A team that is developing a crewed lunar rover needs a lunar rover test chassis: an open, electric, four-wheeled car in which two people can drive on an outdoor field of sand, gravel and rocks. They will use it to try out traction and steering control before the real running gear exists. For this the pull of each wheel must be controlled on its own, and the car must be able to travel diagonally without turning its body. It goes to the field in a closed trailer, stands out in rain and dust, and is charged from the field's own DC charger. Anyone beside the car or in it must be able to stop it, and no single electrical fault may defeat that stop.

| Item | Target or limit |
|---|---|
| Number | 1 a year |
| Crew | two people of 80 kg |
| Empty mass | at most 1,700 kg |
| Length, width, height, wheels straight | at most 3,800 x 2,400 x 2,100 mm |
| Speed on level ground | at least 8 km/h |
| Slope | climb 20° for short spells; hold there without power |
| Rolling resistance of the ground | up to a tenth of the weight |
| Rock under one wheel | 150 mm, all wheels staying on the ground |
| Ground clearance | at least 250 mm |
| Turning circle, over the tyres | at most 9 m |
| Diagonal travel | 30° to either side |
| Distance on one charge, level | at least 20 km |
| Charger | 355 V nominal, 40 A DC |
| Foot brake | 0.4 g, with the electrics dead |
| Cost of the car, built | €400,000 |

# The design

I take an empty car of 1,490 kg, so 1,650 kg with the crew, or 4.05 kN on each wheel. On 20° the weight asks each wheel for 1,650 x 9.81 x sin 20° x 0.467 / 4 = 646 N m on a tyre of 467 mm radius. Ground resistance adds 178, making 824 N m. For structure I use 3 g at a wheel.

**Four wheels that pull and steer alone**

Separate pull rules out one motor with differentials. A direct-drive motor in each wheel would need the whole 824 N m at under 60 rpm. I choose a bought 5 kW frameless motor of 68 N m, 125 peak, behind a reducer. Two spur stages, 22:78 and 17:63, give 13.1:1. At 96 % efficiency that makes about 850 N m rated and 1,550 peak. A planetary set would be slimmer, but its ring gears need internal cutting. Hobbed external gears suit four units and the budget. The layshaft returns the output to the motor's axis. The slow teeth carry 1,550 / 0.079 = 19.7 kN at peak, so all gears are case-hardened and ground 16MnCr5.

The wheel turns at 57 rpm, which is 10 km/h. A spring-applied brake of 60 N m on each motor holds 60 x 13.14 = 788 N m at the wheel without power. The half shaft and its constant-velocity joint are bought, rated for 2,500 N m.

Diagonal travel needs all four wheels at equal angles. A tight turn needs them unequal: with the inner wheels at 35°, the outer ones stand at about 21°. A track rod can't do both, so each wheel has its own actuator. The turning centre then lies 1,250 / tan 35° + 770 = 2,555 mm from the car's middle, and the outer tyres sweep a circle of 7.8 m.

Each actuator has a 2.4 N m servo, a 2:1 belt and a ball screw of 5 mm lead. That gives 6.0 kN, or about 5.1 after losses. Its lever on the king pin is 160 mm straight ahead, but only 97 at 35° one way, where 495 N m remain. I estimate 260 N m to twist a standing tyre, 264 from one wheel pulling alone at its rating (1.82 kN x 145 mm) and 20 of pivot friction. That sum, 544, needs the servo's short-time peak near this end.

**Rigid axles on a rough field**

Independent wishbones would weigh less below the springs, but each would need room beside a drive and an actuator, plunging shafts, and clearance that shrinks in bump. A rigid axle keeps its clearance and needs one joint per half shaft. The price is unsprung mass, about 440 kg an axle by estimate. At 10 km/h I accept that.

The lowest link joints hang 176 mm below the wheel's centre. A 33-inch tyre would leave 243 mm and fail. The 37 x 12.5 R20 leaves 291, with room for the tyre to flatten.

Each axle is a welded S355 cage with 8 mm sides and 10 mm decks, open at the windows where the drives sit. A tube of 88.9 x 5 runs out to each yoke. Where it leaves the cage, 360 mm inboard of the wheel's middle, 4.05 kN gives 1,460 N m, or 56 MPa, and 167 at 3 g. Welding pulls such a carrier crooked, so the 15 mm bulkheads are faced to 12 and bored afterwards, in line with the yokes' seats. The half shaft then points at the king pin.

The king pins turn in two spherical plain bearings 200 mm apart, which take 4.05 x 145 / 200 = 2.9 kN sideways. Such bearings dislike thrust, so the weight rests on a PTFE-faced washer of 48 x 74: 1.6 MPa, and 4.9 at 3 g.

Four tube links locate each axle. The upper pair is angled 32° in plan and holds it sideways, which saves a cross rod. At peak drive a lower link carries 3.3 kN x 645 / 330 = 6.5 kN, only 21 MPa in 33.7 x 3.2 tube. Gas-sprung struts with 140 mm of travel each way stand between the axles and the frame's upper end tubes. With a polyurethane bump stop, one may push with 17.2 kN at the end of its stroke, an estimate to be tested. It does so 65 mm outside the frame's node. I estimate 1,010 N m of bending and 530 of torsion there, together 300 MPa in 40 x 4 tube. The frame's usual 40 x 2.5 would see 430, over the yield of 355, so the end tubes are 4 mm thick. Fatigue of the welds there must still be worked out, from the measured load.

**The frame and what hangs in it**

One car doesn't repay bending dies or press tools. The frame is a triangulated space frame of straight S355 tubes, sawn, mitred or notched, and MIG-welded in a jig. A folded-sheet hull would close off the equipment that the team wants to reach. Lugs, gussets and node plates are laser-cut. A lower frame of 76.1 mm tubes and posts takes the lower links.

The charger sets the battery: eight modules of 44.4 V and 50 Ah in series make 355 V and 17.8 kWh. They hang in an aluminium box under the floor, low between the axles. The box has a foam-sealed lid, and each half has a vent and a drain.

The gear cases are milled from 6061 plate. The motor housing is a deep ribbed cup that would waste most of a billet, so it is sand-cast in A356 from one pattern for four pieces. Knuckles and yokes are milled from block. Wheels, hub bearings, discs, calipers, joints, seats and pedals are bought, which the budget wants more than it wants low weight.

The foot brake is hydraulic with a circuit for each axle. A push of 320 N through 5:1 on a 25.4 mm cylinder gives 3.2 MPa. One stop button is on the dash and one at the tail, but from beside a wheel neither is within reach. Arms of 40 x 4 tube are therefore welded to the four ends of the frame's upper end tubes. They reach 760 mm from the car's middle, and a further button stands above each tip, 1,280 mm over the ground. Its head is 796 mm out. Level with the hub, a hand reaches 1,075 - 796 = 279 mm in over a straight tyre and 240 toward the cabin, or 370 in all, and about 530 at full lock. All six buttons lie in a loop of two channels. The leads to the corners run out and back in one sheath, so each core has its own screen on the 12 V negative: a crushed lead trips the loop and can't bridge a button. Either channel opens a contactor, cuts torque from all eight drives and lets their spring brakes close.

Motor leads cross from frame to axle in slack bows long enough for heave and roll. Brake hoses cross to the knuckles over the king pins, where steering changes their span least.

**Building and reaching it**

Frame and carriers are welded and painted first. Drives and actuators are built on the bench. With a carrier turned cabin side up, each drive is lowered by its lifting eye through the longer inner windows. Shafts, knuckles and actuators follow. Floor, seats, electronics and battery go into the frame, then the axles are hung, and leads, hoses and wheels come last. A drive comes out only after its knuckle and half shaft, which I accept on a single car. Each steering arm is reamed with its knuckle, and the two stay a pair.

**Check against the brief**

- Number: met; nothing needs volume tooling.
- Crew: met, two seats for 80 kg each.
- Empty mass: met, 1,490 kg of 1,700.
- Size: met, about 3,435 x 2,150 x 1,865 mm within 3,800 x 2,400 x 2,100.
- Speed: met, 10 km/h against 8.
- Slope: 850 N m, and 1,550 for short spells, against 824 to climb and 788 against 646 to hold, so met on torque while all four wheels grip. Whether they do is to be tested on the field. The motors have no fan or coolant and mostly store their heat. I estimate 31 K in half an hour at the rating, to be tested.
- Rock: with the body level, the strut's foot rises 75 + 41 = 116 mm of about 150, the last part against the bump stop. The travel is met; wheel contact is to be tested.
- Clearance: 291 mm against 250, which leaves the tyre 41 to flatten; to be measured loaded, at its lowest pressure.
- Turning circle: met, 7.8 m of 9.
- Diagonal travel: met, 35° against 30°.
- Distance: 20 km at 1.62 kN is 9.0 kWh, and about 12 with losses and electronics, of 17.8. Met by calculation.
- Charger: met, 355 V, with an inlet for 40 A.
- Foot brake: laid out for 0.5 g, but not shown. 0.4 g asks each wheel for 756 N m on average, and the calipers' piston area must be worked out for it before they are ordered; to be tested.
- Emergency stop: reach met at the wheels, with buttons on the dash, at the tail and at each corner, 370 mm in from beside a straight wheel. Amidships a corner button can be 1,010 mm along the car, so reach isn't shown there, nor from the belted seats. Both must be tried, and buttons added where an arm falls short. Two channels cover a single fault, to be tested.
- Rain and dust: seals, vents and drains are in place; to be tested.
- Cost: not costed, so the €400,000 isn't shown; parts and hours must be priced before release. Bought car parts, straight tubes, spur gears and a single casting pattern serve it.

Weak spots remain. Steering is weakest at one lock, and the servo's maker must say how long it can give the 2.64 N m that 544 at the king pin take. The struts must be ordered to damping and buffer curves that I have only estimated and must work out first. At full droop a lower link passes the cage with about 3 mm, which welding can use up: the cage's lower edge must be cut back there. I haven't sized the hoop over the seats for a roll-over, so that protection is missed. Before release, it must be calculated for the loaded car coming down on its side and on its top, and strengthened where it would fold onto the crew. The model doesn't have this yet: its hoop is as I first drew it, uncalculated.

design.py (build123d, millimetres) builds the pieces and their assembly, and ends with product, the parts list, where each made piece names the folder of its shop programs. Its other words: bodies: what moves as one, the first standing still; joins: how the copies of a body hold; joints: a tree, each at 0 in the pose drawn; stops: copies that meet at the end of a range; loops: pins that close a linkage; couples: gears, screws, belts and cables; rolls: how it runs on the floor; cables: drawn only; order: each copy with the way it comes from, and how far; show: about six seconds of the product at work; along: threaded on before the wire is fixed; carries: the load of its use; yearly: how many are made in a year; spec: the ratings, loads, sizes and flows of such a product; drives: what moves each axis; tools: tool points with their payload; tolerances: datums, sizes and fits that matter, by piece. Part 1 of 6:

FILE: design.py
"""Lunar rover test chassis: a two-seat tube frame on two linked rigid axles, with a motor and a steering actuator at each wheel.

The nose points to -x. The front axle is the rear one turned about z.
"""

import math

from build123d import *


# ---------------------------------------------------------------- vehicle
WHEELBASE, TRACK = 2500, 1830
TYRE_R, TYRE_W, TREAD_DEPTH, TREAD_PITCHES = 467, 320, 13, 40  # 37 x 12.5 R20
BEAD_R, FLANGE_R, RIM_W, SPOKES, RIM_RIVETS = 256.5, 274, 229, 5, 40  # rim 20 x 9J
STUDS, STUD_CIRCLE, WHEEL_PILOT = 6, 139.7, 106  # wheel face 6 x 139.7, M12 x 1.5
STEER_LOCK, STEER_FRONT, STEER_REAR = 36.5, -30, 20  # the controller steers to 35 degrees, short of the lock stops
LEAD_IN, SLIP, GLUE_GAP, FINE_PITCH, TUBE_CORNER = 0.5, 0.03, 0.06, 1.5, 4
SEAT_OVER, SEAT_UNDER, SEAT_SLIDE = 0.012, 0.02, 0.016  # a bearing is tight on its shaft (k5), and tight (N7) or sliding (H7) in its housing
DOWEL_SLOT_REACH = 0.5
TUMBLER, EDGE_BREAK, FINGER = 300, 0.3, 20  # what is longer than the tumbler has its edges chamfered or brushed
SHRINK_FIT = 0.25  # a stator stays tight in its aluminium housing to 165 C
ROTOR_FIT = 0.04  # r6 in a rotor's H7 bore keeps it against its shoulder
PITCH = {3: 0.5, 4: 0.7, 5: 0.8, 6: 1, 8: 1.25, 10: 1.5, 12: 1.75, 16: 2}
CLEAR = {3: 3.4, 4: 4.5, 5: 5.5, 6: 6.6, 8: 9, 10: 11, 12: 13.5, 16: 16.5}
WASHER = {6: (6.4, 12, 1.6), 12: (13, 24, 2.5), 16: (17, 30, 3)}  # ISO 7089

# ---------------------------------------------------------------- frame: nodes of the right side
TUBE_D, TUBE_WALL, SILL_WALL = 40, 2.5, 4
END_TUBE_WALL = SILL_WALL  # the struts bear on these tubes' overhanging ends
POST_X, POST_Y, KEEL_Z, DECK_Z, APEX_Z, SILL_Z = 465, 655, 480, 705, 805, 732
LEG_SPREAD, LEG_NODE_Z = 85, 755
END_X, END_Y, END_Z, END_TUBE_Y = 1010, 365, 1235, 462
STOP_Y, STOP_RISE = 760, 45  # arms on the end tubes reach out to the tyres, with a stop button above each tip
NOSE, TAIL = Vector(-END_X, END_Y, END_Z), Vector(END_X, END_Y, END_Z)
DASH, SHOULDER = Vector(-330, 680, 1360), Vector(585, 680, 1282)
WAIST = DASH + (SHOULDER - DASH) * 0.64
HOOP_FRONT, HOOP_REAR = Vector(445, 500, 1845), Vector(675, 495, 1825)
FRONT_APEX, REAR_APEX = Vector(-POST_X, POST_Y, APEX_Z), Vector(POST_X, POST_Y, APEX_Z)
BEARER_W, BEARER_H, BEARER_WALL = 50, 30, 3
FOOT_X, SEAT_FRONT_X, LAP_X, SEAT_REAR_X = BEARER_X = (-330, -70, 215, 300)
BOSS_D, BOSS_DROP = 24, 9
FLOOR_Z, FLOOR_T, FLOOR_Y, FLOOR_END = SILL_Z + BEARER_H / 2, 4, 600, 560
RAMP_X, RAMP_ANGLE, RAMP_L = -420, 11, 525
TAB_W, TAB_L, TAB_T, TAB_HOLE = 36, 44, 4, 30
RAMP = Pos(RAMP_X, 0, FLOOR_Z) * Rot(0, RAMP_ANGLE, 0)
CHIN = (RAMP * Pos(-RAMP_L, END_Y, -TAB_T / 2)).position
KEEL_D, KEEL_WALL, KEEL_Y, CAP_T = 76.1, 3.2, 695, 3
KEEL_DRAIN_D, KEEL_DRAINS = 8, [(KEEL_Y - POST_Y, 0), (KEEL_Y + POST_Y, 0)]
CUP_D, CUP_H, NODE_T = 150, 50, 12
RAIL_D, RAIL_WALL, LINK_WALL, RAIL_Y = 33.7, 5, 3.2, 590
SILL_SLEEVE, RAIL_SLEEVE = (48, 3.8, 80), (42, 4, 90)  # diameter, wall, length
STAY_D, STAY_TOP, STAY_L, STAY_BOLT = 28, 14, 236, 115
STAY_BOSS, STAY_COLLAR, STAY_TAPER_END = (42, 68), (50, 86), 126  # diameter, and its end from the sill's axis
BRACE_D, BRACE_WALL, BRACE_REACH = 20, 2, (85, 130)  # across the shoulder's corner, from waist rail to rear pillar
GUSSET_REACH, NOSE_BRACKET_AT, NOSE_BRACKET_L, HOOK_Y, HOOK_R, HOOK_H = 120, 170, 66, (-280, -85), 40, 70
TUBE_CLAMP_W, TUBE_CLAMP_T, TUBE_CLAMP_EAR, SILL_CLAMP_X, RAIL_CLAMP_X = 24, 0.6, 14, 257, 62
BAND_W, BAND_T, HOSE_TIES = 20, 1.5, (-375, -290, -205, 165, 255, 350)
BANDS = [("Left nose rail", 660), ("Left dash pillar", 62), ("Left hoop leg", 46), ("Left tail rail", 175)]  # black straps: tube, and how far along it
HANDLE_D, HANDLE_WALL, HANDLE_L, HANDLE_SWEEP, HANDLE_AT = 30, 3, 310, 30, 0.46
CLAMP_L, CLAMP_W, CLAMP_T, CLAMP_GAP, CLAMP_SCREWS = 50, 76, 28, 1, (26, 58)

# ---------------------------------------------------------------- axle carrier (+x away from the cabin, origin on the axle's middle)
CAGE_X, CAGE_Z, SIDE_T, DECK_T = 105, 140, 8, 10
WINDOW_Y, INNER_WINDOW_Y, WINDOW_END, WINDOW_Z, WINDOW_R = 42, 10, 424, 122, 25
TAPER_END, TAPER_R = 495, 20  # where the lower edge levels out, and its blend
TAPER_HOLE_D, TAPER_HOLE_Y, TAPER_HOLES_Z = 26, 470, (36, -12)
BULK_Y, BULK_T, BULK_PLATE, TIP_Y, TIP_T, TIP_Z = 420, 12, 15, 545, 10, 58
BULK_SEAT, BULK_JIG_HOLES = 234, (140, 252)
AXLE_D, AXLE_WALL = 88.9, 5
KINGPIN_Y = 770
YOKE_BACK, YOKE_WALL, YOKE_W, YOKE_R, YOKE_Z, YOKE_BORE = 105, 30, 96, 40, 110, 54
DUST_SEAL, STOP_PIN, STOP_R = (35, 62, 7), (20, 40), 56
ANGLE_SENSOR_T, ANGLE_SCREWS, ANGLE_SCREW_SINK, MAGNET = 14, [(-24, -38), (24, -38)], 6, (10, 3)
MAGNET_HOLDER = (16, 6)  # diameter, length
HOSE_D, CLIP_REACH, CLIP_RISE, CLIP_T, DECK_CLIP = 6, 18, 18, 2, (28, 400)
EAR_T, EAR_GAP, CORNER_R = 26, 2, 11
SHELF_T, SHELF_X = 20, 30

# ---------------------------------------------------------------- suspension
LUG_T, LINK_BALL_W, STRUT_BALL_W, FORK_PLAY = 6, 40, 30, 0.3  # a fork's lugs are welded on a spacer, and their faces stay bare
LINK_EYE_R, STRUT_EYE_R = 21, 18
LOWER_FRAME, LOWER_AXLE = Vector(545, 400, KEEL_Z), Vector(25, 510, -152)
UPPER_FRAME, UPPER_AXLE = Vector(600, 535, DECK_Z - NODE_T / 2), Vector(-60, 170, 178)
STRUT_FRAME, STRUT_AXLE = Vector(1055, 430, 1185), Vector(-35, 495, 100)
AXLE_AT = Vector(WHEELBASE / 2, 0, TYRE_R)
LOWER_L = (AXLE_AT + LOWER_AXLE - LOWER_FRAME).length
UPPER_L = (AXLE_AT + UPPER_AXLE - UPPER_FRAME).length
STRUT_L = (AXLE_AT + STRUT_AXLE - STRUT_FRAME).length
UPPER_YAW = math.degrees(math.atan2(UPPER_AXLE.Y - UPPER_FRAME.Y, AXLE_AT.X + UPPER_AXLE.X - UPPER_FRAME.X))
STRUT_D, STRUT_BODY, STRUT_ROD, STRUT_TRAVEL, PISTON_AT, PISTON_L = 42, 450, 20, 140, 205, 20  # an axle heaves 150 and rolls 15 degrees each way
STRUT_BORE, STRUT_HEAD, STRUT_GUIDE, REBOUND_D, REBOUND_L = 36, 44, 40, 30, 65
BUMP_SEAT_D, BUMP_SEAT_Z, BUMP_D, BUMP_L, BUMP_NOSE_D, BUMP_NOSE_L = 50, 31, 48, 70, 40, 16
BUMP_GROOVE_R, BUMP_GROOVES = 3, (24, 46)
FREE_BUMP = STRUT_L - STRUT_BODY - BUMP_SEAT_Z - BUMP_L
FREE_DROOP = STRUT_BODY - STRUT_GUIDE - PISTON_AT - PISTON_L - REBOUND_L
ROD_END_L, ROD_END_SET, ROD_END_THREAD, JAM_NUT_H = 78, 48, 20, 10  # M20 x 1.5
INSERT_NOSE, INSERT_SPIGOT = 16, 24
FORK_GAP, FORK_L = 32, 72

# ---------------------------------------------------------------- knuckle and hub (along the wheel's axis from the king pin)
KNUCKLE_IN, KNUCKLE_OUT, KNUCKLE_W, KNUCKLE_R = 50, 72, 110, 44
KNUCKLE_Z = YOKE_Z + EAR_GAP + EAR_T
PIN_FLANGE_D, PIN_FLANGE_T, PIN_PILOT, PIN_SCREWS, PIN_END_PLAY, ARM_DOWEL = 84, 8, 30, 62, 0.3, (10, 30)
KING_BEARING, KING_RING_W, KING_SPHERE = (25, 42, 20), 16, 35.5  # ISO 12240-1 series E: bore, outside, width; outer ring; sphere
KING_SEAT = KING_BEARING[0] - SEAT_SLIDE  # g6, hardened and ground: the inner rings slide on their pins
KING_WASHER, KING_WASHER_SEAT = (48, 74, 2), (74.2, 1.5)  # thrust washer ISO 6525: bore, outside, thickness; diameter and depth of its recess
THRUST_PLATE_T = EAR_GAP + KING_WASHER_SEAT[1] - KING_WASHER[2]
THRUST_LUG_W, THRUST_LUG_END, THRUST_PLATE_PLAY, PIN_RELIEF = 12, 60, 0.3, 0.6
HUB_PILOT, HUB_BOLTS, HUB_SPINDLE, HUB_FACE = 84, (80, 90), 64, 162
BRACKET_T, CALIPER_BOLTS = 10, [(-125, -55), (-125, 55)]
BRACKET_DOWEL, BRACKET_DOWEL_DEPTH, BRACKET_DOWELS = (12, 24), 15, [(0, -56), (0, 56)]
DISC_R, DISC_FROM, DISC_T, HAT_T = 160, 110, 28, 8
WHEEL_MID, WHEEL_FACE, WHEEL_PAD = TRACK / 2 - KINGPIN_Y, HUB_FACE + HAT_T, 30
SPLINE = (6, 28, 34, 7)  # ISO 14: splines, minor, major, width
CV_R, CV_MOUTH, CV_SHOULDER = 46, 14, 58

# ---------------------------------------------------------------- drive unit (z toward the wheel, 0 on the bulkhead)
FAST_M, FAST_TEETH, SLOW_M, SLOW_TEETH, BACKLASH = 2, (22, 78), 2.5, (17, 63), 0.15
CENTRES = FAST_M * sum(FAST_TEETH) / 2
CASE_R, LOBE_R, SPIGOT_D, SPIGOT_H, FLUTE_D, FLUTE_DEPTH = 114, 103, 80, 10, 32, 5
OUTER_FLOOR, WEB_TOP, WEB_BOTTOM, INNER_FLOOR, MOTOR_FACE = -24, -68, -92, -120, -150
MOUNT_SCREWS, MOTOR_SCREW_R, COVER_SCREW_R = (128, 152), 104, 38
MOUNT_DOWEL, MOUNT_DOWEL_DEPTH, MOUNT_DOWEL_R = (10, 20), 13, 70
CASE_DOWEL, CASE_DOWEL_DEPTH = (8, 40), 10
OUTPUT_BEARING, LAY_BEARING, FRONT_BEARING, REAR_BEARING = (45, 85, 19), (30, 62, 16), (30, 62, 16), (25, 62, 17)
END_FLOAT, WAVE_SPRING = 0.4, (52, 61, 2.5)  # of the gear shafts; bore, outside and fitted height of the spring that preloads the rotor
OUTPUT_SEAL, MOTOR_SEAL, END_CAP = (45, 62, 8), (30, 47, 7), (35, 8)
REGISTER_D, REGISTER_H = 188, 3
STATOR_D, ROTOR_D, AIR_GAP, ROTOR_BORE = 180, 124, 0.7, 40
STACK_TOP, STACK_L, WINDING_L = -176, 110, 22
HOUSING_FLOOR, HOUSING_END, HOUSING_FLANGE_R, HOUSING_FLANGE_T, HOUSING_RIBS = -332, -354, 112, 12, 8
BRAKE_D, BRAKE_L, BRAKE_PILOT, BRAKE_SCREW_R, BRAKE_SEAT, BRAKE_HEX, BRAKE_HUB_L = 120, 42, 2, 52, 36, 30, 26
RESOLVER, RESOLVER_Z, COVER_D, COVER_H, COVER_FLANGE_T, SOCKET_FLAT, SOCKET_Z = (16, 52, 10), -362, 62, 26, 6, 29, -370
PAD_W, PAD_FACE, PAD_END, PLUG_Z, PLUG_SCREWS, PLUG_OUTLET = 50, 106, -170, -319, 30, Vector(42, 0, 16)
STATOR_GROOVE, STATOR_SCREW_Z = (8.2, 4.5), (-200, -260)  # width and depth of the stack's key groove
GEAR_END, HEX_PLAY = -118, 0.06
PINION_BORE, PINION_HEX, PINION_PILOT = 22, 19, 8  # a round pilot centres each gear, and a hexagon drives it
LAY_BORE, LAY_HEX, LAY_PILOT = 28, 24, 12
ROTOR_KEY, ROTOR_KEY_Z = (12, 8, 70, 5), STACK_TOP - STACK_L / 2  # DIN 6885: width, height, length, depth in the shaft
FILL_PLUGS, OIL_WAYS = [(CENTRES, -76), (CENTRES + 60, 0), (CENTRES, 76)], [(0, -75), (0, 75)]  # drain, level and breather, whichever way up

# ---------------------------------------------------------------- steering actuator (z along the rod, 0 on the fixed pin)
ARM_PIN, PIVOT_PIN, ACTUATOR_Z = Vector(160, -40), Vector(160, 52), 250
ARM_T, ARM_POST_D, ARM_POST_BORE, PIVOT_POST_D = 20, 80, 16.25, 64
ARM_SPIGOT, ARM_RELIEF, ARM_WASHER = (24, 16), (60, 1), (17, 45, 6)
ARM_TOP, SHELF_TOP_Z = KNUCKLE_Z + ARM_T, CAGE_Z + DECK_T + SHELF_T
EYE_R, EYE_T, EYE_FLANGE, EYE_FLANGE_T, EYE_SCREWS, EYE_BUSH = 22, 22, 56, 10, 42, (22, 28, 22)
LID_Z, BELT_CASE_Z, BELT_FLOOR_Z, CASE_FACE_Z = 40, 52, 82, 104
BELT_CENTRES, BELT_Z, BELT_W, SCREW_PULLEY, MOTOR_PULLEY, MOTOR_LEAN = 149.2, 62, 15, 62.5, 30.7, 45  # HTD 450-5M on 40 and 20 teeth
SCREW_BEARING, SCREW_D, SCREW_LEAD, SCREW_END, SHAFT_NUT = (12, 42, 25), 16, 5, 383, (22, 8)
THRUST_Z = BELT_FLOOR_Z + 5
THRUST_TOP = THRUST_Z + SCREW_BEARING[2]
RETAINER_T, BARREL_W, BARREL_WALL, BARREL_END, TIE_RODS, TIE_ROD_L = 14, 60, 3, 433, 46, 400
BARREL_SPIGOT, BARREL_SPIGOT_H = BARREL_W - 2 * BARREL_WALL - 0.2, 4
GLAND_W, GLAND_L, ROD_BUSH, WIPER = 66, 45, (34, 40, 34), (34, 44, 6)
PUSH_ROD_D, PUSH_ROD_L, PUSH_ROD_BORE, BALL_NUT_L, NUT_THREAD = 34, 375, 218, 45, 26
SHOE_L, SHOE_PLAY, SHOE_DIAGONAL, ROD_FLATS = 20, 0.6, 57, 30
SERVO_W, SERVO_L, SERVO_PILOT, SERVO_SCREW_R, SERVO_SHAFT = 80, 190, 70, 45, (16, 40, 7)  # 80 mm servo flange; shaft: diameter, length, flat
SERVO_RECESS, SERVO_SEAT_T, SERVO_SINK = 4, 10, 16
PULLEY_HUB_D, PULLEY_TOP, PULLEY_SCREW, PULLEY_SCREW_Z = 24, BELT_FLOOR_Z + 8, (5, 5), BELT_FLOOR_Z + 3
BELT_TAKE_UP = 1.5  # the servo slides so far each way in its slots, to fit the belt and to tension it

# ---------------------------------------------------------------- cabin and equipment
PANEL_T, BEND_R, BEND_K = 3, 4, 0.43
SEAT_Y, SEAT_FEET, SEAT_ANCHORS, SEAT_RAIL_T, COUNTERSINK = 310, 130, 270, 15, 18.2
BELT_SLOT_Z, LAP_Z, STRAP_W, STRAP_T, STRAP_Y = 575, 150, 64, 3, 68
DASH_TILT, COLUMN_DROP, COLUMN_L, COLUMN_BRACKET_T, HANDWHEEL_D = 8, 90, 198, 8, 300
PACK_X, PACK_Y, PACK_H, PACK_FLANGE, PACK_BOLT_Y, PACK_LID_T = 412, 470, 178, 44, 495, 3
PACK_RAIL_W, PACK_RAIL_T, PACK_END_X, LEDGE_T, LEDGE_SCREW_X = 32, 8, 385, 10, 400
GASKET_T, GASKET_GAP, DRAIN_D = 2.5, WASHER[6][2], 12.5  # washers in the gasket's holes limit its squeeze
MODULE, MODULE_X, MODULE_Y = (360, 185, 145), 194, (-215, -23, 169, 361)
BAY_FROM, BAY_TO, BAY_Y, TAIL_PANEL_Z = 500, 860, 325, (890, 1160)
GUARD_X, GUARD_Y, GUARD_H = (-410, -180), 545, 225
BOX_L, BOX_W, BOX_H, BOX_WALL, BOX_Y, BOX_Z = 280, 112, 180, 4, -150, 890
BOARD_L, BOARD_W, BOARD_T, BOARD_HOLES, BOARD_Z = 190, 80, 1.6, (136, 68), 24
COILS = [(0.44, 88, 38), (0.74, 60, 70)]  # place along the tail rail, radius, distance off the frame
STALK_AT, STALK_ELBOW, STALK_HEAD = 0.78, Vector(-60, -25, 160), Vector(-40, -15, 310)
PEDAL_AT, PEDAL_Y, PEDAL_LEAN, PEDAL_TRAVEL = 290, -140, 22, 15  # the accelerator
BRAKE_Y, BRAKE_LEAN, BRAKE_TRAVEL, PEDAL_PLATE_W, PEDAL_PLATE_T = -260, 15, 25, 120, 8


# ================================================================ sketches and features that pieces share

def polar(r, angles, x=0):
    return [(x + r * math.cos(math.radians(a)), r * math.sin(math.radians(a))) for a in angles]


def grid(x, y):
    return [(i * x / 2, j * y / 2) for i in (-1, 1) for j in (-1, 1)]


def half_section(points, edge=0.0):
    """The half section (r, z) of a round piece, its square outside corners broken by edge."""
    corners, out = [Vector(*p) for p in points], []
    sense = sum(a.cross(b).Z for a, b in zip(corners, corners[1:] + corners[:1]))
    for a, b, c in zip(corners[-1:] + corners[:-1], corners, corners[1:] + corners[:1]):
        back, on = (a - b).normalized(), (c - b).normalized()
        broken = edge and b.X > 0 and abs(back.dot(on)) < 1e-6 and on.cross(back).Z * sense > 0 and min((a - b).length, (c - b).length) > 1.5 * edge
        out += [b + back * edge, b + on * edge] if broken else [b]
    return Plane.XZ * Face(Wire.make_polygon(out))


def stepped(z, *steps):
    """Corners of a stepped diameter that starts at z; a step is (diameter, z where it ends)."""
    points = []
    for d, end in steps:
        points += [(d / 2, z), (d / 2, end)]
        z = end
    return points


def shaft(z, *steps, bore=0, edge=LEAD_IN):
    return half_section([(bore / 2, z), *stepped(z, *steps), (bore / 2, steps[-1][1])], edge)


def hull(*circles):
    """The outline drawn tight round circles (x, y, r), listed anticlockwise."""
    sides = []
    for (x0, y0, r0), (x1, y1, r1) in zip(circles, circles[1:] + circles[:1]):
        sides.append(math.atan2(y1 - y0, x1 - x0) - math.acos((r0 - r1) / math.hypot(x1 - x0, y1 - y0)))
    edges = []
    for k, circle in enumerate(circles):
        on = lambda c, a: Vector(c[0] + c[2] * math.cos(a), c[1] + c[2] * math.sin(a))
        start, sweep = sides[k - 1], (sides[k] - sides[k - 1]) % math.tau
        if circle[2]:
            edges.append(Edge.make_three_point_arc(*(on(circle, start + sweep * f) for f in (0, 0.5, 1))))
        edges.append(Edge.make_line(on(circle, sides[k]), on(circles[(k + 1) % len(circles)], sides[k])))
    return Face(Wire(edges))


def rounded(points, r):
    with BuildSketch() as sketch:
        add(Face(Wire.make_polygon(points)))
        if r:
            fillet(sketch.vertices(), r)
    return sketch.sketch


def oblong(x0, y0, x1, y1, r=0):
    return rounded([(x0, y0), (x1, y0), (x1, y1), (x0, y1)], r)


def square(w, r=0, h=None):
    return oblong(-w / 2, -(h or w) / 2, w / 2, (h or w) / 2, r)


def disc(d, x=0, y=0):
    return Pos(x, y) * Face(Wire.make_circle(d / 2))


def slot(d, reach, x=0, y=0):
    """A hole drawn out by reach each way along x."""
    return hull((x - reach, y, d / 2), (x + reach, y, d / 2))


def hexagon_corners(flats):
    return polar(flats / math.sqrt(3), range(0, 360, 60))


def hexagon(flats):
    return Face(Wire.make_polygon(hexagon_corners(flats)))


def pad(outline, z0, z1, plane=Plane.XY, mode=Mode.ADD):
    """Extrudes an outline, or a list of them, from z0 to z1 off a plane."""
    faces = [plane * (Pos(0, 0, z0) * f) for o in (outline if isinstance(outline, list) else [outline]) for f in o.faces()]
    extrude(faces, amount=abs(z1 - z0), dir=plane.z_dir * math.copysign(1, z1 - z0), mode=mode)


def pocket(outline, z0, z1, plane=Plane.XY):
    pad(outline, z0, z1, plane, Mode.SUBTRACT)


def bore(d, z0, z1, at=((0, 0),), plane=Plane.XY, lead=0.0):
    """Holes from their mouth at z0 to z1; lead is the chamfer at the mouth."""
    mouth = [(d / 2 + lead, z0), (d / 2, z0 + math.copysign(lead, z1 - z0))] if lead else [(d / 2, z0)]
    tool = Solid.revolve(half_section([(0, z0), *mouth, (d / 2, z1), (0, z1)]), 360, Axis.Z)
    add([plane * (Pos(*p) * tool) for p in at], mode=Mode.SUBTRACT)


def tap(d, z0, z1, at=((0, 0),), plane=Plane.XY, pitch=None):
    """Blind tapped holes: the thread from z0 to z1, and the tap drill two pitches deeper."""
    pitch = pitch or PITCH[d]
    bore(d, z0, z1, at, plane)
    bore(round(d - pitch + 0.01, 1), z1, z1 + math.copysign(2 * pitch, z1 - z0), at, plane)


def dowel_slot(d, at):
    first, second = (Vector(*p) for p in at)
    reach = (second - first).normalized() * DOWEL_SLOT_REACH
    return hull(*((end.X, end.Y, (d + SLIP) / 2) for end in (second - reach, second + reach)))


def dowel_seats(d, z0, z1, at):
    """For two dowels that are tight in another piece: the first slides in a round hole, the second in a slot that points at it"""
    bore(d + SLIP, z0, z1, at[:1])
    pocket(dowel_slot(d, at), z0, z1)


def toothed(module, teeth):
    """A 20 degree involute spur gear with a tooth on +x."""
    pitch, angle = module * teeth / 2, math.radians(20)
    base, tip, root = pitch * math.cos(angle), pitch + module, pitch - 1.25 * module
    involute = lambda a: math.tan(a) - a
    half = lambda r: (math.pi * module / 2 - BACKLASH) / (2 * pitch) + involute(angle) - involute(math.acos(min(base / r, 1)))
    start = max(base, root + 0.35 * module)
    radii = [start + (tip - start) * f for f in (0, 0.15, 0.4, 0.7, 1)]
    foot = min(half(start) + 0.3 * module / root, 0.96 * math.pi / teeth)
    edges = []
    for k in range(teeth):
        on = lambda r, a: Vector(r * math.cos(a + k * math.tau / teeth), r * math.sin(a + k * math.tau / teeth))
        for side in (-1, 1):
            edges.append(Edge.make_spline([on(r, side * half(r)) for r in radii]))
            edges.append(Edge.make_three_point_arc(on(start, side * half(start)), on(0.7 * root + 0.3 * start, side * (0.7 * half(start) + 0.3 * foot)), on(root, side * foot)))
        edges.append(Edge.make_three_point_arc(on(tip, -half(tip)), on(tip, 0), on(tip, half(tip))))
        edges.append(Edge.make_three_point_arc(on(root, foot), on(root, math.pi / teeth), on(root, math.tau / teeth - foot)))
    return Face(Wire(edges))


def spline_corners(play=0.0):
    count, minor, major, width = SPLINE
    flank = width / 2 - play
    inner, outer = (math.sqrt((d / 2 - play) ** 2 - flank ** 2) for d in (minor, major))
    tooth = [(inner, -flank), (outer, -flank), (outer, flank), (inner, flank)]
    return [tuple(Vector(*p).rotate(Axis.Z, k * 360 / count))[:2] for k in range(count) for p in tooth]


def splined(play=0.0):
    return Face(Wire.make_polygon(spline_corners(play)))


def key_outline(key):
    return hull((0, (key[0] - key[2]) / 2, key[0] / 2), (0, (key[2] - key[0]) / 2, key[0] / 2))


def key_top(key, d):
    """How far a hub's keyway reaches from the axis."""
    return d / 2 - key[3] + key[1] + 0.3


def key_seat(key, d, z):
    pocket(Pos(0, z) * key_outline(key), d / 2 - key[3], d / 2 + 1, Plane.YZ)


def keyway(key, d, z0, z1):
    pocket(oblong(0, -key[0] / 2, key_top(key, d), key[0] / 2), z0, z1)


def d_shape(d, flat):
    return disc(d) - oblong(flat, -d, d, d)


def rims(blank):
    """The cut edges that a hand meets on both faces of a blank: its outline, and each opening that takes a finger."""
    faces = blank.faces().sort_by(Axis.Z)
    return [edge for face in (faces[0], faces[-1]) for wire in face.wires() if wire.length > math.pi * FINGER for edge in wire.edges()]


def allowance(angle, t):
    return math.radians(abs(angle)) * (BEND_R + BEND_K * t)


def fold(flat, t, bends):
    """Folds a blank on lines along y. A bend is (x of its middle, angle, up if positive); the face at x = 0 stays."""
    far, blank = 3000, Solid.extrude(flat.face(), (0, 0, t))
    broken = EDGE_BREAK * (max(blank.bounding_box().size) > TUMBLER)
    if broken:
        blank = blank.chamfer(broken, None, rims(blank))
    edges = {way: sorted((b for b in bends if b[0] * way > 0), key=lambda b: abs(b[0])) for way in (-1, 1)}
    tangent = lambda way, k: edges[way][k][0] - way * allowance(edges[way][k][1], t) / 2 if k < len(edges[way]) else way * far
    strip = lambda a, b: Compound(blank.intersect(Pos(min(a, b), -far, -t) * Solid.make_box(abs(b - a), 2 * far, 3 * t)).solids())
    add(strip(tangent(-1, 0), tangent(1, 0)))
    for way in (-1, 1):
        place = Location()
        for k, (x, angle) in enumerate(edges[way]):
            start, length = tangent(way, k), allowance(angle, t)
            span = strip(start, start + way * length).bounding_box()
            hinge = Vector(start, 0, t + BEND_R if angle > 0 else -BEND_R)
            cut = Face(Wire.make_polygon([(start, span.min.Y, 0), (start, span.max.Y, 0), (start, span.max.Y, t), (start, span.min.Y, t)]))
            if broken:
                cut = cut.chamfer_2d(broken, broken, cut.vertices())
            add(place * Solid.revolve(cut, abs(angle), Axis(hinge, (0, -way * angle, 0))))
            place = place * Pos(hinge) * Rot(0, -way * angle, 0) * Pos(-hinge) * Pos(-way * length, 0, 0)
            add(place * strip(start + way * length, tangent(way, k + 1)))


def up_wall(half_width, t, height):
    """Where a point of an upright wall lies in the blank: the wall's inner face is at half_width, the point that high over the underside."""
    return half_width - BEND_R + allowance(90, t) + height - t - BEND_R


def wall_bend(half_width, t):
    return half_width - BEND_R + allowance(90, t) / 2


def frame_at(origin, z, x=None):
    z = Vector(z).normalized()
    return Location(Plane(origin, x_dir=None if x is None else Vector(x) - z * z.dot(Vector(x)), z_dir=z))


def on_side(point, side):
    return Vector(point.X, side * point.Y, point.Z)


# ================================================================ frame

def on_leg(end, way, z):
    """A point at height z on a leg of the front (-1) or rear (1) node; way is 1 for the outer leg."""
    return Vector(end * (POST_X + way * LEG_SPREAD * (APEX_Z - z) / (APEX_Z - DECK_Z)), POST_Y, z)


SIDE_TUBES = {
    "nose rail": (NOSE, DASH), "waist rail": (DASH, SHOULDER), "tail rail": (SHOULDER, TAIL),
    "nose strut": (FRONT_APEX, NOSE), "dash pillar": (FRONT_APEX, DASH), "door bar": (FRONT_APEX, WAIST),
    "middle pillar": (REAR_APEX, WAIST), "rear pillar": (REAR_APEX, SHOULDER), "tail strut": (on_leg(1, 1, LEG_NODE_Z), TAIL),
    "hoop leg": (WAIST, HOOP_FRONT), "hoop top": (HOOP_FRONT, HOOP_REAR), "hoop pillar": (SHOULDER, HOOP_REAR), "hoop stay": (TAIL, HOOP_REAR),
    "nose upright": (CHIN, NOSE), "chin rail": (on_leg(-1, 1, LEG_NODE_Z), CHIN), "dash brace": (NOSE, on_side(DASH, 0)),
}
SIDES = {"Left": -1, "Right": 1}
across = lambda node: (on_side(node, -1), node)
# Each tube of the space frame, from node to node. Tubes that end in one node are mitred to each other; one that ends on another's side is notched.
TUBES = {f"{hand} {name}": (on_side(a, side), on_side(b, side)) for name, (a, b) in SIDE_TUBES.items() for hand, side in SIDES.items()}
TUBES |= {"Dash tube": across(DASH), "Shoulder tube": across(SHOULDER), "Chin tube": across(CHIN), "Front hoop tube": across(HOOP_FRONT),
          "Rear hoop tube": across(HOOP_REAR), "Hoop diagonal": (on_side(TAIL, -1), HOOP_REAR)}
TUBES |= {f"End tube-{k + 1}": across(Vector(end * END_X, END_TUBE_Y, END_Z)) for k, end in enumerate((-1, 1))}
TUBES |= {f"Sill-{k + 1}": (on_side(on_leg(-1, -1, SILL_Z), side), on_side(on_leg(1, -1, SILL_Z), side)) for k, side in enumerate((-1, 1))}
LEGS = [(end, way, side) for end in (-1, 1) for way in (-1, 1) for side in (-1, 1)]
TUBES |= {f"{'Rear' if end > 0 else 'Front'} {'outer' if way > 0 else 'inner'} {'right' if side > 0 else 'left'} leg":
          (on_side(on_leg(end, way, DECK_Z), side), on_side(on_leg(end, way, APEX_Z), side)) for end, way, side in LEGS}
SILL_SLEEVE_AT = Vector(0, POST_Y, SILL_Z)
STAY_WAY = (Vector(0, RAIL_Y, KEEL_Z) - SILL_SLEEVE_AT).normalized()
STAY_SPAN = (Vector(0, RAIL_Y, KEEL_Z) - SILL_SLEEVE_AT).length


def tube_place(name):
    """A tube lies along its own x from its first node, with its own z as nearly upright as can be."""
    start, end = TUBES[name]
    along = (end - start).normalized()
    return frame_at(start, along.cross(Vector(0, 0, 1).cross(along)), along)


def meetings(name):
    """What a tube meets: (its end, 0 or 1; "mitre" or "notch"; the other tube; that one's direction from the node)."""
    found = []
    for end, node in enumerate(TUBES[name]):
        for other, (a, b) in TUBES.items():
            along = (b - a).normalized()
            reach = (node - a).dot(along)
            if other != name and (a + along * reach - node).length < 0.01 and -0.01 < reach < (b - a).length + 0.01:
                kind = "notch" if 0.01 < reach < (b - a).length - 0.01 else "mitre"
                found.append((end, kind, other, along if reach < 0.01 or kind == "notch" else -along))
    return found


def end_cuts(name):
    """A tube's end cuts: (end, kind, turn about the tube's axis to the other tube, angle between the two)."""
    cuts, plane = [], Plane(tube_place(name))
    for end, kind, _, way in meetings(name):
        x, y, z = (way.dot(axis) for axis in (plane.x_dir, plane.y_dir, plane.z_dir))
        cuts.append((end, kind, math.degrees(math.atan2(z, y)), math.degrees(math.acos(x * (1 - 2 * end)))))
    if name.endswith(" leg") and "hoop" not in name:
        cuts.append((0, "foot", 90, math.degrees(math.atan2(APEX_Z - DECK_Z, LEG_SPREAD))))
    return cuts


def cut_line(kind, angle, d, wall, host):
    """An end cut seen square to both tubes, x running from the node into the tube. A notch touches its host with the bore's edge and leaves a groove for the weld."""
    reach, a = d / 2 + 1, math.radians(angle)
    if kind != "notch":
        slope = 1 / math.tan(a / 2) if kind == "mitre" else -1 / math.tan(a)
        return Edge.make_line((-reach * slope, -reach), (reach * slope, reach))
    waist = math.sqrt((host / 2) ** 2 - (d / 2 - wall) ** 2)
    rim = math.hypot(waist, reach)
    points = [((u * math.cos(a) + w) / math.sin(a), u) for u, w in ((-reach, rim), (0, waist ** 2 / rim), (reach, rim))]
    return Edge.make_bezier(*points, weights=[1, rim / waist, 1])


def notched_tube(length, cuts, d=TUBE_D, wall=TUBE_WALL, host=TUBE_D):
    spare = 2 * d
    with BuildPart() as part:
        pad(disc(d) - disc(d - 2 * wall), -spare * any(c[0] == 0 for c in cuts), length + spare * any(c[0] == 1 for c in cuts), Plane.YZ)
        for end, kind, turn, angle in cuts:
            line = cut_line(kind, angle, d, wall, host)
            a, b = line @ 0, line @ 1
            scrap = Face(Wire([line, *Wire.make_polygon([b, (-9 * d, b.Y), (-9 * d, a.Y), a], close=False).edges()]))
            pocket(scrap, -d, d, Plane(Pos(end * length, 0, 0) * Rot(turn, 0, 0) * Rot(0, 180 * end, 0)))
    return part.part


def tube_length(name):
    return (TUBES[name][1] - TUBES[name][0]).length


def tube_wall(name):
    return SILL_WALL if name.startswith("Sill") else END_TUBE_WALL if name.startswith("End tube") else TUBE_WALL


def frame_tube(name):
    return notched_tube(tube_length(name), end_cuts(name), wall=tube_wall(name))


def make_left_nose_rail():
    return frame_tube("Left nose rail")


def make_right_nose_rail():
    return frame_tube("Right nose rail")


def make_left_waist_rail():
    return frame_tube("Left waist rail")


def make_right_waist_rail():
    return frame_tube("Right waist rail")


def make_left_tail_rail():
    return frame_tube("Left tail rail")


def make_right_tail_rail():
    return frame_tube("Right tail rail")


def make_left_nose_strut():
    return frame_tube("Left nose strut")


def make_right_nose_strut():
    return frame_tube("Right nose strut")


def make_left_dash_pillar():
    return frame_tube("Left dash pillar")


def make_right_dash_pillar():
    return frame_tube("Right dash pillar")


def make_left_door_bar():
    return frame_tube("Left door bar")


def make_right_door_bar():
    return frame_tube("Right door bar")


def make_left_middle_pillar():
    return frame_tube("Left middle pillar")


def make_right_middle_pillar():
    return frame_tube("Right middle pillar")


def make_left_rear_pillar():
    return frame_tube("Left rear pillar")


def make_right_rear_pillar():
    return frame_tube("Right rear pillar")


def make_left_tail_strut():
    return frame_tube("Left tail strut")


def make_right_tail_strut():
    return frame_tube("Right tail strut")


def make_left_hoop_leg():
    return frame_tube("Left hoop leg")


def make_right_hoop_leg():
    return frame_tube("Right hoop leg")


def make_left_hoop_top():
    return frame_tube("Left hoop top")


def make_right_hoop_top():
    return frame_tube("Right hoop top")


def make_left_hoop_pillar():
    return frame_tube("Left hoop pillar")


def make_right_hoop_pillar():
    return frame_tube("Right hoop pillar")


def make_left_hoop_stay():
    return frame_tube("Left hoop stay")


def make_right_hoop_stay():
    return frame_tube("Right hoop stay")


def make_left_nose_upright():
    return frame_tube("Left nose upright")


def make_right_nose_upright():
    return frame_tube("Right nose upright")


def make_left_chin_rail():
    return frame_tube("Left chin rail")


def make_right_chin_rail():
    return frame_tube("Right chin rail")


def make_left_dash_brace():
    return frame_tube("Left dash brace")


def make_right_dash_brace():
    return frame_tube("Right dash brace")


def make_dash_tube():
    return frame_tube("Dash tube")


def make_shoulder_tube():
    return frame_tube("Shoulder tube")


def make_chin_tube():
    return frame_tube("Chin tube")


def make_front_hoop_tube():
    return frame_tube("Front hoop tube")


def make_rear_hoop_tube():
    return frame_tube("Rear hoop tube")


def make_hoop_diagonal():
    return frame_tube("Hoop diagonal")


def make_end_tube():
    return frame_tube("End tube-1")


def make_sill():
    return frame_tube("Sill-1")


def make_front_inner_left_leg():
    return frame_tube("Front inner left leg")


def make_front_inner_right_leg():
    return frame_tube("Front inner right leg")


def make_front_outer_left_leg():
    return frame_tube("Front outer left leg")


def make_front_outer_right_leg():
    return frame_tube("Front outer right leg")


def make_rear_inner_left_leg():
    return frame_tube("Rear inner left leg")


def make_rear_inner_right_leg():
    return frame_tube("Rear inner right leg")


def make_rear_outer_left_leg():
    return frame_tube("Rear outer left leg")


def make_rear_outer_right_leg():
    return frame_tube("Rear outer right leg")


def plain_tube(d, wall, length):
    with BuildPart() as part:
        pad(disc(d) - disc(d - 2 * wall), 0, length, Plane.YZ)
    return part.part


SQUARE_NOTCH = [(0, "notch", 0, 90), (1, "notch", 0, 90)]
POST_L = DECK_Z - NODE_T - CUP_H - KEEL_Z
BOSS_Y = sorted(side * y for side in (-1, 1) for y in (SEAT_Y - SEAT_ANCHORS, SEAT_Y + SEAT_ANCHORS, PACK_BOLT_Y))


def make_keel_tube():
    """A hole through both walls under each post vents and drains cup, post and tube downward."""
    with BuildPart() as part:
        add(plain_tube(KEEL_D, KEEL_WALL, 2 * KEEL_Y))
        bore(KEEL_DRAIN_D, KEEL_D, -KEEL_D, KEEL_DRAINS)
    return part.part


def make_keel_rail():
    return notched_tube(2 * POST_X, SQUARE_NOTCH, RAIL_D, RAIL_WALL, KEEL_D)


def make_post():
    return notched_tube(POST_L, SQUARE_NOTCH[:1], KEEL_D, KEEL_WALL, KEEL_D)


def make_sill_sleeve():
    return plain_tube(*SILL_SLEEVE)


def make_rail_sleeve():
    return plain_tube(*RAIL_SLEEVE)


def make_stay():
    """Solid, and thicker at the sill, whose axis runs along x, than at the rail: the drive and brake couple bends it there with 550 N m, 76 MPa."""
    (boss, boss_end), (collar, collar_end) = STAY_BOSS, STAY_COLLAR
    with BuildPart() as part:
        revolve(half_section([(0, STAY_TOP), *stepped(STAY_TOP, (boss, boss_end), (collar, collar_end)), (boss / 2, collar_end),
                              (STAY_D / 2, STAY_TAPER_END), (STAY_D / 2, STAY_L), (0, STAY_L)], LEAD_IN), Axis.Z)
        bore(SILL_SLEEVE[0], -collar, collar, plane=Plane.YZ)
        bore(CLEAR[8], -collar, collar, [(0, STAY_SPAN - STAY_BOLT)], Plane.YZ)
    return part.part


BRACE_ENDS = [SHOULDER + (node - SHOULDER).normalized() * reach for node, reach in zip((DASH, REAR_APEX), BRACE_REACH)]
BRACE_L = (BRACE_ENDS[1] - BRACE_ENDS[0]).length
BRACE_CUTS = [(end, "notch", 0, (BRACE_ENDS[1 - end] - BRACE_ENDS[end]).get_angle(SHOULDER - BRACE_ENDS[end])) for end in (0, 1)]


def make_shoulder_brace():
    return notched_tube(BRACE_L, BRACE_CUTS, BRACE_D, BRACE_WALL)


PILLAR_WAYS = [(node - REAR_APEX).normalized() for node in (WAIST, SHOULDER)]


def make_pillar_gusset():
    """Fills the crotch of the two pillars over a rear node; x halves their angle."""
    half = PILLAR_WAYS[0].get_angle(PILLAR_WAYS[1]) / 2
    crotch = TUBE_D / 2 / math.tan(math.radians(half))
    edge = [tuple(Vector(along, -TUBE_D / 2).rotate(Axis.Z, half))[:2] for along in (GUSSET_REACH, crotch + 10)]
    with BuildPart() as part:
        pad(rounded(edge + [(x, -y) for x, y in reversed(edge)], 0), -TAB_T / 2, TAB_T / 2)
    return part.part


def make_nose_bracket():
    with BuildPart() as part:
        pad(hull((0, -TAB_W / 2, 0), (NOSE_BRACKET_L - 9, 0, 9), (0, TAB_W / 2, 0)), -TAB_T / 2, TAB_T / 2)
        bore(CLEAR[6], -TAB_T, TAB_T, [(NOSE_BRACKET_L - 9, 0)])
    return part.part


def make_cable_hook():
    """An open ring on the tail tube, through which the tether is led."""
    with BuildPart() as part:
        pad(hull((TAB_W / 2, 0, 0), (0, HOOK_H, HOOK_R), (-TAB_W / 2, 0, 0)), -TAB_T / 2, TAB_T / 2)
        bore(2 * (HOOK_R - 16), -TAB_T, TAB_T, [(0, HOOK_H)])
        pocket(oblong(-10, HOOK_H, 10, HOOK_H + HOOK_R + 1), -TAB_T, TAB_T)
    return part.part


def make_tube_clamp(d):
    """A band round a tube along z; a screw draws its two ears together."""
    with BuildPart() as part:
        pad(disc(d + 2 * TUBE_CLAMP_T), -TUBE_CLAMP_W / 2, TUBE_CLAMP_W / 2)
        pad(oblong(0, -TUBE_CLAMP_W / 2, d / 2 + 2 * TUBE_CLAMP_EAR, TUBE_CLAMP_W / 2, 5), -TUBE_CLAMP_T, TUBE_CLAMP_T, Plane.XZ)
        bore(CLEAR[6], -TUBE_CLAMP_T, TUBE_CLAMP_T, [(d / 2 + TUBE_CLAMP_EAR, 0)], Plane.XZ)
        bore(d, -TUBE_CLAMP_W, TUBE_CLAMP_W)
    return part.part


HOSE_RISE = (RAIL_D + HOSE_D) / 2


def make_hose_tie():
    """Holds two brake lines on top of a keel rail."""
    loop = lambda t: hull((0, 0, RAIL_D / 2 + t), (HOSE_RISE, -HOSE_D / 2, HOSE_D / 2 + t), (HOSE_RISE, HOSE_D / 2, HOSE_D / 2 + t))
    with BuildPart() as part:
        pad(loop(BAND_T) - loop(0), -2.5, 2.5)
    return part.part


def make_bearer():
    """Carries floor, seats, lap belts and battery between the sills"""
    ear = math.sqrt((TUBE_D / 2) ** 2 - (BEARER_H / 2) ** 2)
    with BuildPart() as part:
        pad(square(BEARER_W, TUBE_CORNER, BEARER_H) - square(BEARER_W - 2 * BEARER_WALL, TUBE_CORNER - BEARER_WALL, BEARER_H - 2 * BEARER_WALL), ear - POST_Y, POST_Y - ear, Plane.YZ)
        bore(TUBE_D, -BEARER_W, BEARER_W, [(-POST_Y, 0), (POST_Y, 0)], Plane.XZ)
        bore(BOSS_D + 0.2, BEARER_H, -BEARER_H, [(y, 0) for y in BOSS_Y])
    return part.part


def make_bearer_boss():
    """Tapped through: seats and belts are bolted to it from above, the battery from below. Its upper weld is dressed flush."""
    with BuildPart() as part:
        revolve(shaft(-BEARER_H - BOSS_DROP, (BOSS_D, 0), bore=12, edge=0), Axis.Z)
    return part.part

def make_cup():
    """The funnel that spreads a post under its node."""
    bore_r, rim = KEEL_D / 2 - KEEL_WALL - 0.2, CUP_D / 2
    with BuildPart() as part:
        revolve(half_section([(bore_r - 4, -8), (bore_r, -8), (bore_r, 0), (48, 0), (48, 10), (rim, CUP_H - 12), (rim, CUP_H),
                              (rim - 6, CUP_H), (rim - 6, CUP_H - 10), (42, 13), (bore_r - 4, 13)], LEAD_IN), Axis.Z)
    return part.part


def tube_cap(d):
    with BuildPart() as part:
        pad(disc(d), 0, CAP_T)
        bore(4, 0, CAP_T)  # vents the weldment
    return part.part


def make_keel_cap():
    return tube_cap(KEEL_D)


def make_stop_arm():
    """Carries on an end tube toward the tyre."""
    return plain_tube(TUBE_D, END_TUBE_WALL, STOP_Y - END_TUBE_Y)


def make_tube_cap():
    """Closes a stop arm, and holds a stop button above it."""
    with BuildPart() as part:
        pad(hull((0, 0, TUBE_D / 2), (STOP_RISE, 0, TUBE_D / 2)), 0, CAP_T)
        bore(4, 0, CAP_T)  # vents the weldment
        bore(22.4, 0, CAP_T, [(STOP_RISE, 0)])
    return part.part


def make_handle_cap():
    return tube_cap(HANDLE_D)


def make_node_plate():
    """Lies on a cup, bears two legs, and reaches inboard to the upper link's fork."""
    fork = Pos(UPPER_FRAME.X - POST_X, UPPER_FRAME.Y - POST_Y) * Rot(0, 0, UPPER_YAW)
    half = LINK_BALL_W / 2 + LUG_T + 8
    with BuildPart() as part:
        pad(hull((LEG_SPREAD + 8, 0, 30), (0, 0, CUP_D / 2 + 4), (-LEG_SPREAD - 8, 0, 30), (0, -1, CUP_D / 2 + 4)), 0, NODE_T)
        pad(fork * oblong(-150, -half, -FORK_GAP, half, 4), 0, NODE_T)
        pad(fork * rounded([(-150, 0), (-FORK_GAP - 8, 0), (-FORK_GAP - 8, half), (-FORK_GAP - 30, half + 34), (-150, half + 34)], 0), 0, NODE_T)
        bore(12, 0, NODE_T, [(-LEG_SPREAD, 0), (LEG_SPREAD, 0)])  # vents of the legs
    return part.part


def make_upper_fork():
    with BuildPart() as part:
        pad(hull((0, 0, LINK_EYE_R), (4 - FORK_L, 14, 4), (4 - FORK_L, -14, 4)), 0, LUG_T)
        pocket(oblong(-FORK_L, -NODE_T / 2 - 0.1, -FORK_GAP, NODE_T / 2 + 0.1), 0, LUG_T)
        bore(CLEAR[16], 0, LUG_T)
    return part.part


def saddle_lug(tube_d, reach, eye_r, hole, t=LUG_T):
    """A lug that straddles a tube at the origin, its eye on +x."""
    foot = 0.44 * tube_d
    with BuildPart() as part:
        pad(hull((reach, 0, eye_r), (0.15 * tube_d, foot, 0), (0.15 * tube_d, -foot, 0)), 0, t)
        bore(tube_d, 0, t)
        bore(hole, 0, t, [(reach, 0)])
    return part.part


def make_keel_lug():
    return saddle_lug(KEEL_D, LOWER_FRAME.X - POST_X, LINK_EYE_R, CLEAR[16])


def make_strut_hanger():
    return saddle_lug(TUBE_D, math.hypot(STRUT_FRAME.X - END_X, STRUT_FRAME.Z - END_Z), STRUT_EYE_R, 12.5)


def make_stay_cheek():
    return saddle_lug(RAIL_SLEEVE[0], STAY_BOLT, 14, CLEAR[8])


def make_tab():
    with BuildPart() as part:
        pad(hull((0, -TAB_W / 2, 0), (TAB_HOLE, 0, TAB_L - TAB_HOLE), (0, TAB_W / 2, 0)), -TAB_T / 2, TAB_T / 2)
        bore(CLEAR[6], -TAB_T, TAB_T, [(TAB_HOLE, 0)])
    return part.part


HANGER_Y, HANGER_HOLES = (-200, 95), [(-28, -80), (28, -80)]


def make_tail_hanger():
    """Hangs from the tail tube and carries the equipment bay."""
    with BuildPart() as part:
        pad(rounded([(-65, 0), (-52, -92), (0, -135), (52, -92), (65, 0)], 5), -TAB_T / 2, TAB_T / 2)
        pocket([hull((x - 8, -32, 13), (x + 8, -32, 13)) for x in (-28, 28)], -TAB_T, TAB_T)
        bore(CLEAR[6], -TAB_T, TAB_T, HANGER_HOLES)
    return part.part


def clamp_half(hole):
    """Half of the clamp that holds a handle on the middle pillar, which runs along x."""
    with BuildPart() as part:
        pad(oblong(-CLAMP_L / 2, -CLAMP_W / 2, CLAMP_L / 2, CLAMP_W / 2, 6), CLAMP_GAP, CLAMP_T)
        bore(TUBE_D, -CLAMP_L, CLAMP_L, plane=Plane.YZ)
        bore(hole, CLAMP_T, 0, grid(*CLAMP_SCREWS))
    return part.part


def make_handle_clamp():
    return clamp_half(8)


def make_clamp_cap():
    return clamp_half(CLEAR[8])


def make_handle():
    with BuildPart() as part:
        pad(disc(HANDLE_D) - disc(HANDLE_D - 2 * HANDLE_WALL), -HANDLE_D, HANDLE_L, Plane.YZ)
        split(bisect_by=Plane((0, 0, 0), z_dir=(*polar(1, [HANDLE_SWEEP])[0], 0)))
    return part.part


# ================================================================ axle carrier

def cage_side(window_from, brace=()):
    """x runs along the axle: two windows for the drives, the openings of the brace between them, and tapered ends."""
    shoulder, tip = BULK_Y + BULK_T, TIP_Y + TIP_T
    half = [(shoulder, -CAGE_Z), (TAPER_END, -TIP_Z), (tip, -TIP_Z), (tip, TIP_Z), (shoulder, CAGE_Z)]
    openings = [oblong(window_from, -WINDOW_Z, WINDOW_END, WINDOW_Z, WINDOW_R), *(disc(TAPER_HOLE_D, TAPER_HOLE_Y, z) for z in TAPER_HOLES_Z)]
    with BuildPart() as part:
        pad(rounded(half + [(-x, y) for x, y in reversed(half)], 0), 0, SIDE_T)
        fillet([edge for edge in part.edges().filter_by(Axis.Z) if math.isclose(abs(edge.center().X), TAPER_END)], TAPER_R)
        pocket([*brace, *openings, *(opening.mirror(Plane.YZ) for opening in openings)], 0, SIDE_T)
        chamfer(rims(part.part), EDGE_BREAK)
    return part.part


def make_cage_side():
    cross = [rounded([(8, 0), (31, -74), (31, 74)], 4), rounded([(0, 16), (27, 100), (-27, 100)], 5)]
    return cage_side(WINDOW_Y, [Rot(0, 0, a) * opening for opening in cross for a in (0, 180)])


def make_inner_cage_side():
    """Faces the cabin; the drives go in through its longer windows"""
    return cage_side(INNER_WINDOW_Y)


def make_cage_deck():
    """Top and bottom of the cage."""
    with BuildPart() as part:
        pad(square(2 * CAGE_X, 0, 2 * (BULK_Y + BULK_T)), 0, DECK_T)
        pocket([hull((-25, y, 40), (25, y, 40)) for y in (-330, 330)], 0, DECK_T)
        bore(10, 0, DECK_T, [(DECK_CLIP[0], side * DECK_CLIP[1]) for side in (-1, 1)])
        chamfer(rims(part.part), EDGE_BREAK)
    return part.part


def make_bulkhead():
    """Faced and bored after welding, in line with the yoke's bores, so that the half shaft points at the king pin."""
    with BuildPart() as part:
        pad(square(2 * (CAGE_X - SIDE_T), 0, 2 * CAGE_Z), BULK_T - BULK_PLATE, BULK_T)
        pocket(square(2 * CAGE_X, 0, BULK_SEAT), 0, -BULK_PLATE)
        bore(CLEAR[6], -BULK_PLATE, BULK_T, grid(*BULK_JIG_HOLES))
        bore(SPIGOT_D, 0, BULK_T, lead=1)
        bore(CLEAR[12], 0, BULK_T, grid(*MOUNT_SCREWS))
        bore(MOUNT_DOWEL[0] + 0.2, 0, BULK_T, [(0, -MOUNT_DOWEL_R)], lead=LEAD_IN)
    return part.part


def make_cage_tip():
    with BuildPart() as part:
        pad(square(2 * (CAGE_X - SIDE_T), 0, 2 * TIP_Z), 0, TIP_T)
        bore(AXLE_D + 0.4, 0, TIP_T)
    return part.part


def make_axle_tube():
    return plain_tube(AXLE_D, AXLE_WALL, KINGPIN_Y - YOKE_BACK - BULK_Y - BULK_T)


def c_profile(back, inner, tip, height):
    """The side view (y, z) of a yoke or knuckle: a wall from back to inner, and two ears that reach to tip."""
    with BuildSketch() as sketch:
        add(rounded([(tip, -height), (back, -height), (back, height), (tip, height), (tip, height - EAR_T), (inner, height - EAR_T), (inner, EAR_T - height), (tip, EAR_T - height)], 0))
        fillet([v for v in sketch.vertices() if abs(v.X - back) < 0.01], 25)
        fillet([v for v in sketch.vertices() if abs(v.X - inner) < 0.01], CORNER_R)
    return sketch.sketch


def yoke_side():
    return c_profile(-YOKE_BACK, YOKE_WALL - YOKE_BACK, YOKE_R + 1, YOKE_Z)


def yoke_plan():
    neck = YOKE_WALL + CORNER_R + 1 - YOKE_BACK
    return hull((0, 0, YOKE_R), (-YOKE_W / 2, neck, 0), (-YOKE_W / 2, -YOKE_BACK, 0), (YOKE_W / 2, -YOKE_BACK, 0), (YOKE_W / 2, neck, 0))


def make_yoke():
    """The axle's end; the origin is where king pin and axle cross."""
    with BuildPart() as part:
        pad(yoke_side(), -YOKE_W / 2, YOKE_W / 2, Plane.YZ)
        pad(yoke_plan(), -YOKE_Z, YOKE_Z, mode=Mode.INTERSECT)
        bore(YOKE_BORE, 0, YOKE_BACK, plane=Plane.XZ)
        bore(DUST_SEAL[1], YOKE_BACK - YOKE_WALL, YOKE_BACK - YOKE_WALL + DUST_SEAL[2], plane=Plane.XZ, lead=LEAD_IN)
        for way in (-1, 1):
            bore(KING_WASHER_SEAT[0], way * YOKE_Z, way * (YOKE_Z - KING_WASHER_SEAT[1]))
            bore(KING_BEARING[1] - SEAT_UNDER, way * (YOKE_Z - KING_WASHER_SEAT[1]), way * (YOKE_Z - (KING_BEARING[2] + KING_RING_W) / 2), lead=LEAD_IN)
            bore(STOP_PIN[0] - SEAT_UNDER, way * YOKE_Z, way * (YOKE_Z - STOP_PIN[1] / 2), [(0, -STOP_R)], lead=LEAD_IN)
            bore(10, way * YOKE_Z, way * (YOKE_Z - ANGLE_SCREW_SINK), ANGLE_SCREWS)  # either ear may be the upper one
        bore(KING_BEARING[1] - 6, -YOKE_Z, YOKE_Z)
        bore(CLEAR[5], -YOKE_Z, YOKE_Z, ANGLE_SCREWS)
    return part.part


def make_angle_sensor():
    """Hangs under a yoke's upper ear, centred in its bore, and reads the magnet in the king pin's tip."""
    with BuildPart() as part:
        pad(hull((0, 0, 22), *((*p, 8) for p in ANGLE_SCREWS)), -ANGLE_SENSOR_T, 0)
        revolve(shaft(-1, (KING_BEARING[1] - 6.1, 3)), Axis.Z)
        bore(5, 0, -ANGLE_SENSOR_T, ANGLE_SCREWS)
    return part.part


CLIP_EYE = Vector(-CLIP_REACH, 0, CLIP_RISE)


def make_hose_clip():
    """The hose runs along y, over the heads of the king pin's screws."""
    with BuildPart() as part:
        pad(hull((0, 0, 10), (-CLIP_REACH, 10, 0), (-CLIP_REACH, -10, 0)), 0, CLIP_T)
        pad(oblong(-CLIP_REACH, -10, CLIP_T - CLIP_REACH, 10), 0, CLIP_RISE)
        pad(disc(HOSE_D + 2 * CLIP_T, CLIP_EYE.X, CLIP_EYE.Z), -10, 10, Plane.XZ)
        bore(HOSE_D, -10, 10, [(CLIP_EYE.X, CLIP_EYE.Z)], Plane.XZ)
        bore(CLEAR[10], 0, CLIP_T)
    return part.part


PIVOT_SPIGOT, PIVOT_TOP = 30, ACTUATOR_Z - SHELF_TOP_Z + EYE_T / 2 + 0.2


def make_pivot_shelf():
    end = PIVOT_POST_D / 2 + 8
    with BuildPart() as part:
        pad(hull((PIVOT_PIN.X, -PIVOT_PIN.Y, end), (PIVOT_PIN.X, PIVOT_PIN.Y, end), (SHELF_X + 10, 90, 10), (SHELF_X + 10, -90, 10)), 0, SHELF_T)
        bore(PIVOT_SPIGOT + 0.4, 0, SHELF_T, [(PIVOT_PIN.X, side * PIVOT_PIN.Y) for side in (-1, 1)])
    return part.part


def make_pivot_post():
    """A steering actuator swings on its pin."""
    foot, pin, shoulder = PIVOT_POST_D / 2, (EYE_BUSH[0] - 0.06) / 2, PIVOT_TOP - EYE_T - 0.3
    with BuildPart() as part:
        revolve(half_section([(0, 4 - SHELF_T), (PIVOT_SPIGOT / 2, 4 - SHELF_T), (PIVOT_SPIGOT / 2, 0), (foot, 0), (foot, 14), (17, shoulder),
                              (pin, shoulder), (pin, PIVOT_TOP), (0, PIVOT_TOP)], LEAD_IN), Axis.Z)
        tap(6, PIVOT_TOP, PIVOT_TOP - 16)
    return part.part


def make_axle_lug():
    return saddle_lug(AXLE_D, math.hypot(LOWER_AXLE.X, LOWER_AXLE.Z), LINK_EYE_R, CLEAR[16])


def make_deck_lug():
    drop = UPPER_AXLE.Z - CAGE_Z - DECK_T
    with BuildPart() as part:
        pad(hull((0, 0, LINK_EYE_R), (-30, -drop, 0), (30, -drop, 0)), 0, LUG_T)
        bore(CLEAR[16], 0, LUG_T)
    return part.part


def make_strut_lug():
    return saddle_lug(AXLE_D, math.hypot(STRUT_AXLE.X, STRUT_AXLE.Z), STRUT_EYE_R, 12.5)


# ================================================================ links and struts

def make_lower_link():
    return plain_tube(RAIL_D, LINK_WALL, LOWER_L - 2 * (ROD_END_SET + INSERT_NOSE))


def make_upper_link():
    return plain_tube(RAIL_D, LINK_WALL, UPPER_L - 2 * (ROD_END_SET + INSERT_NOSE))
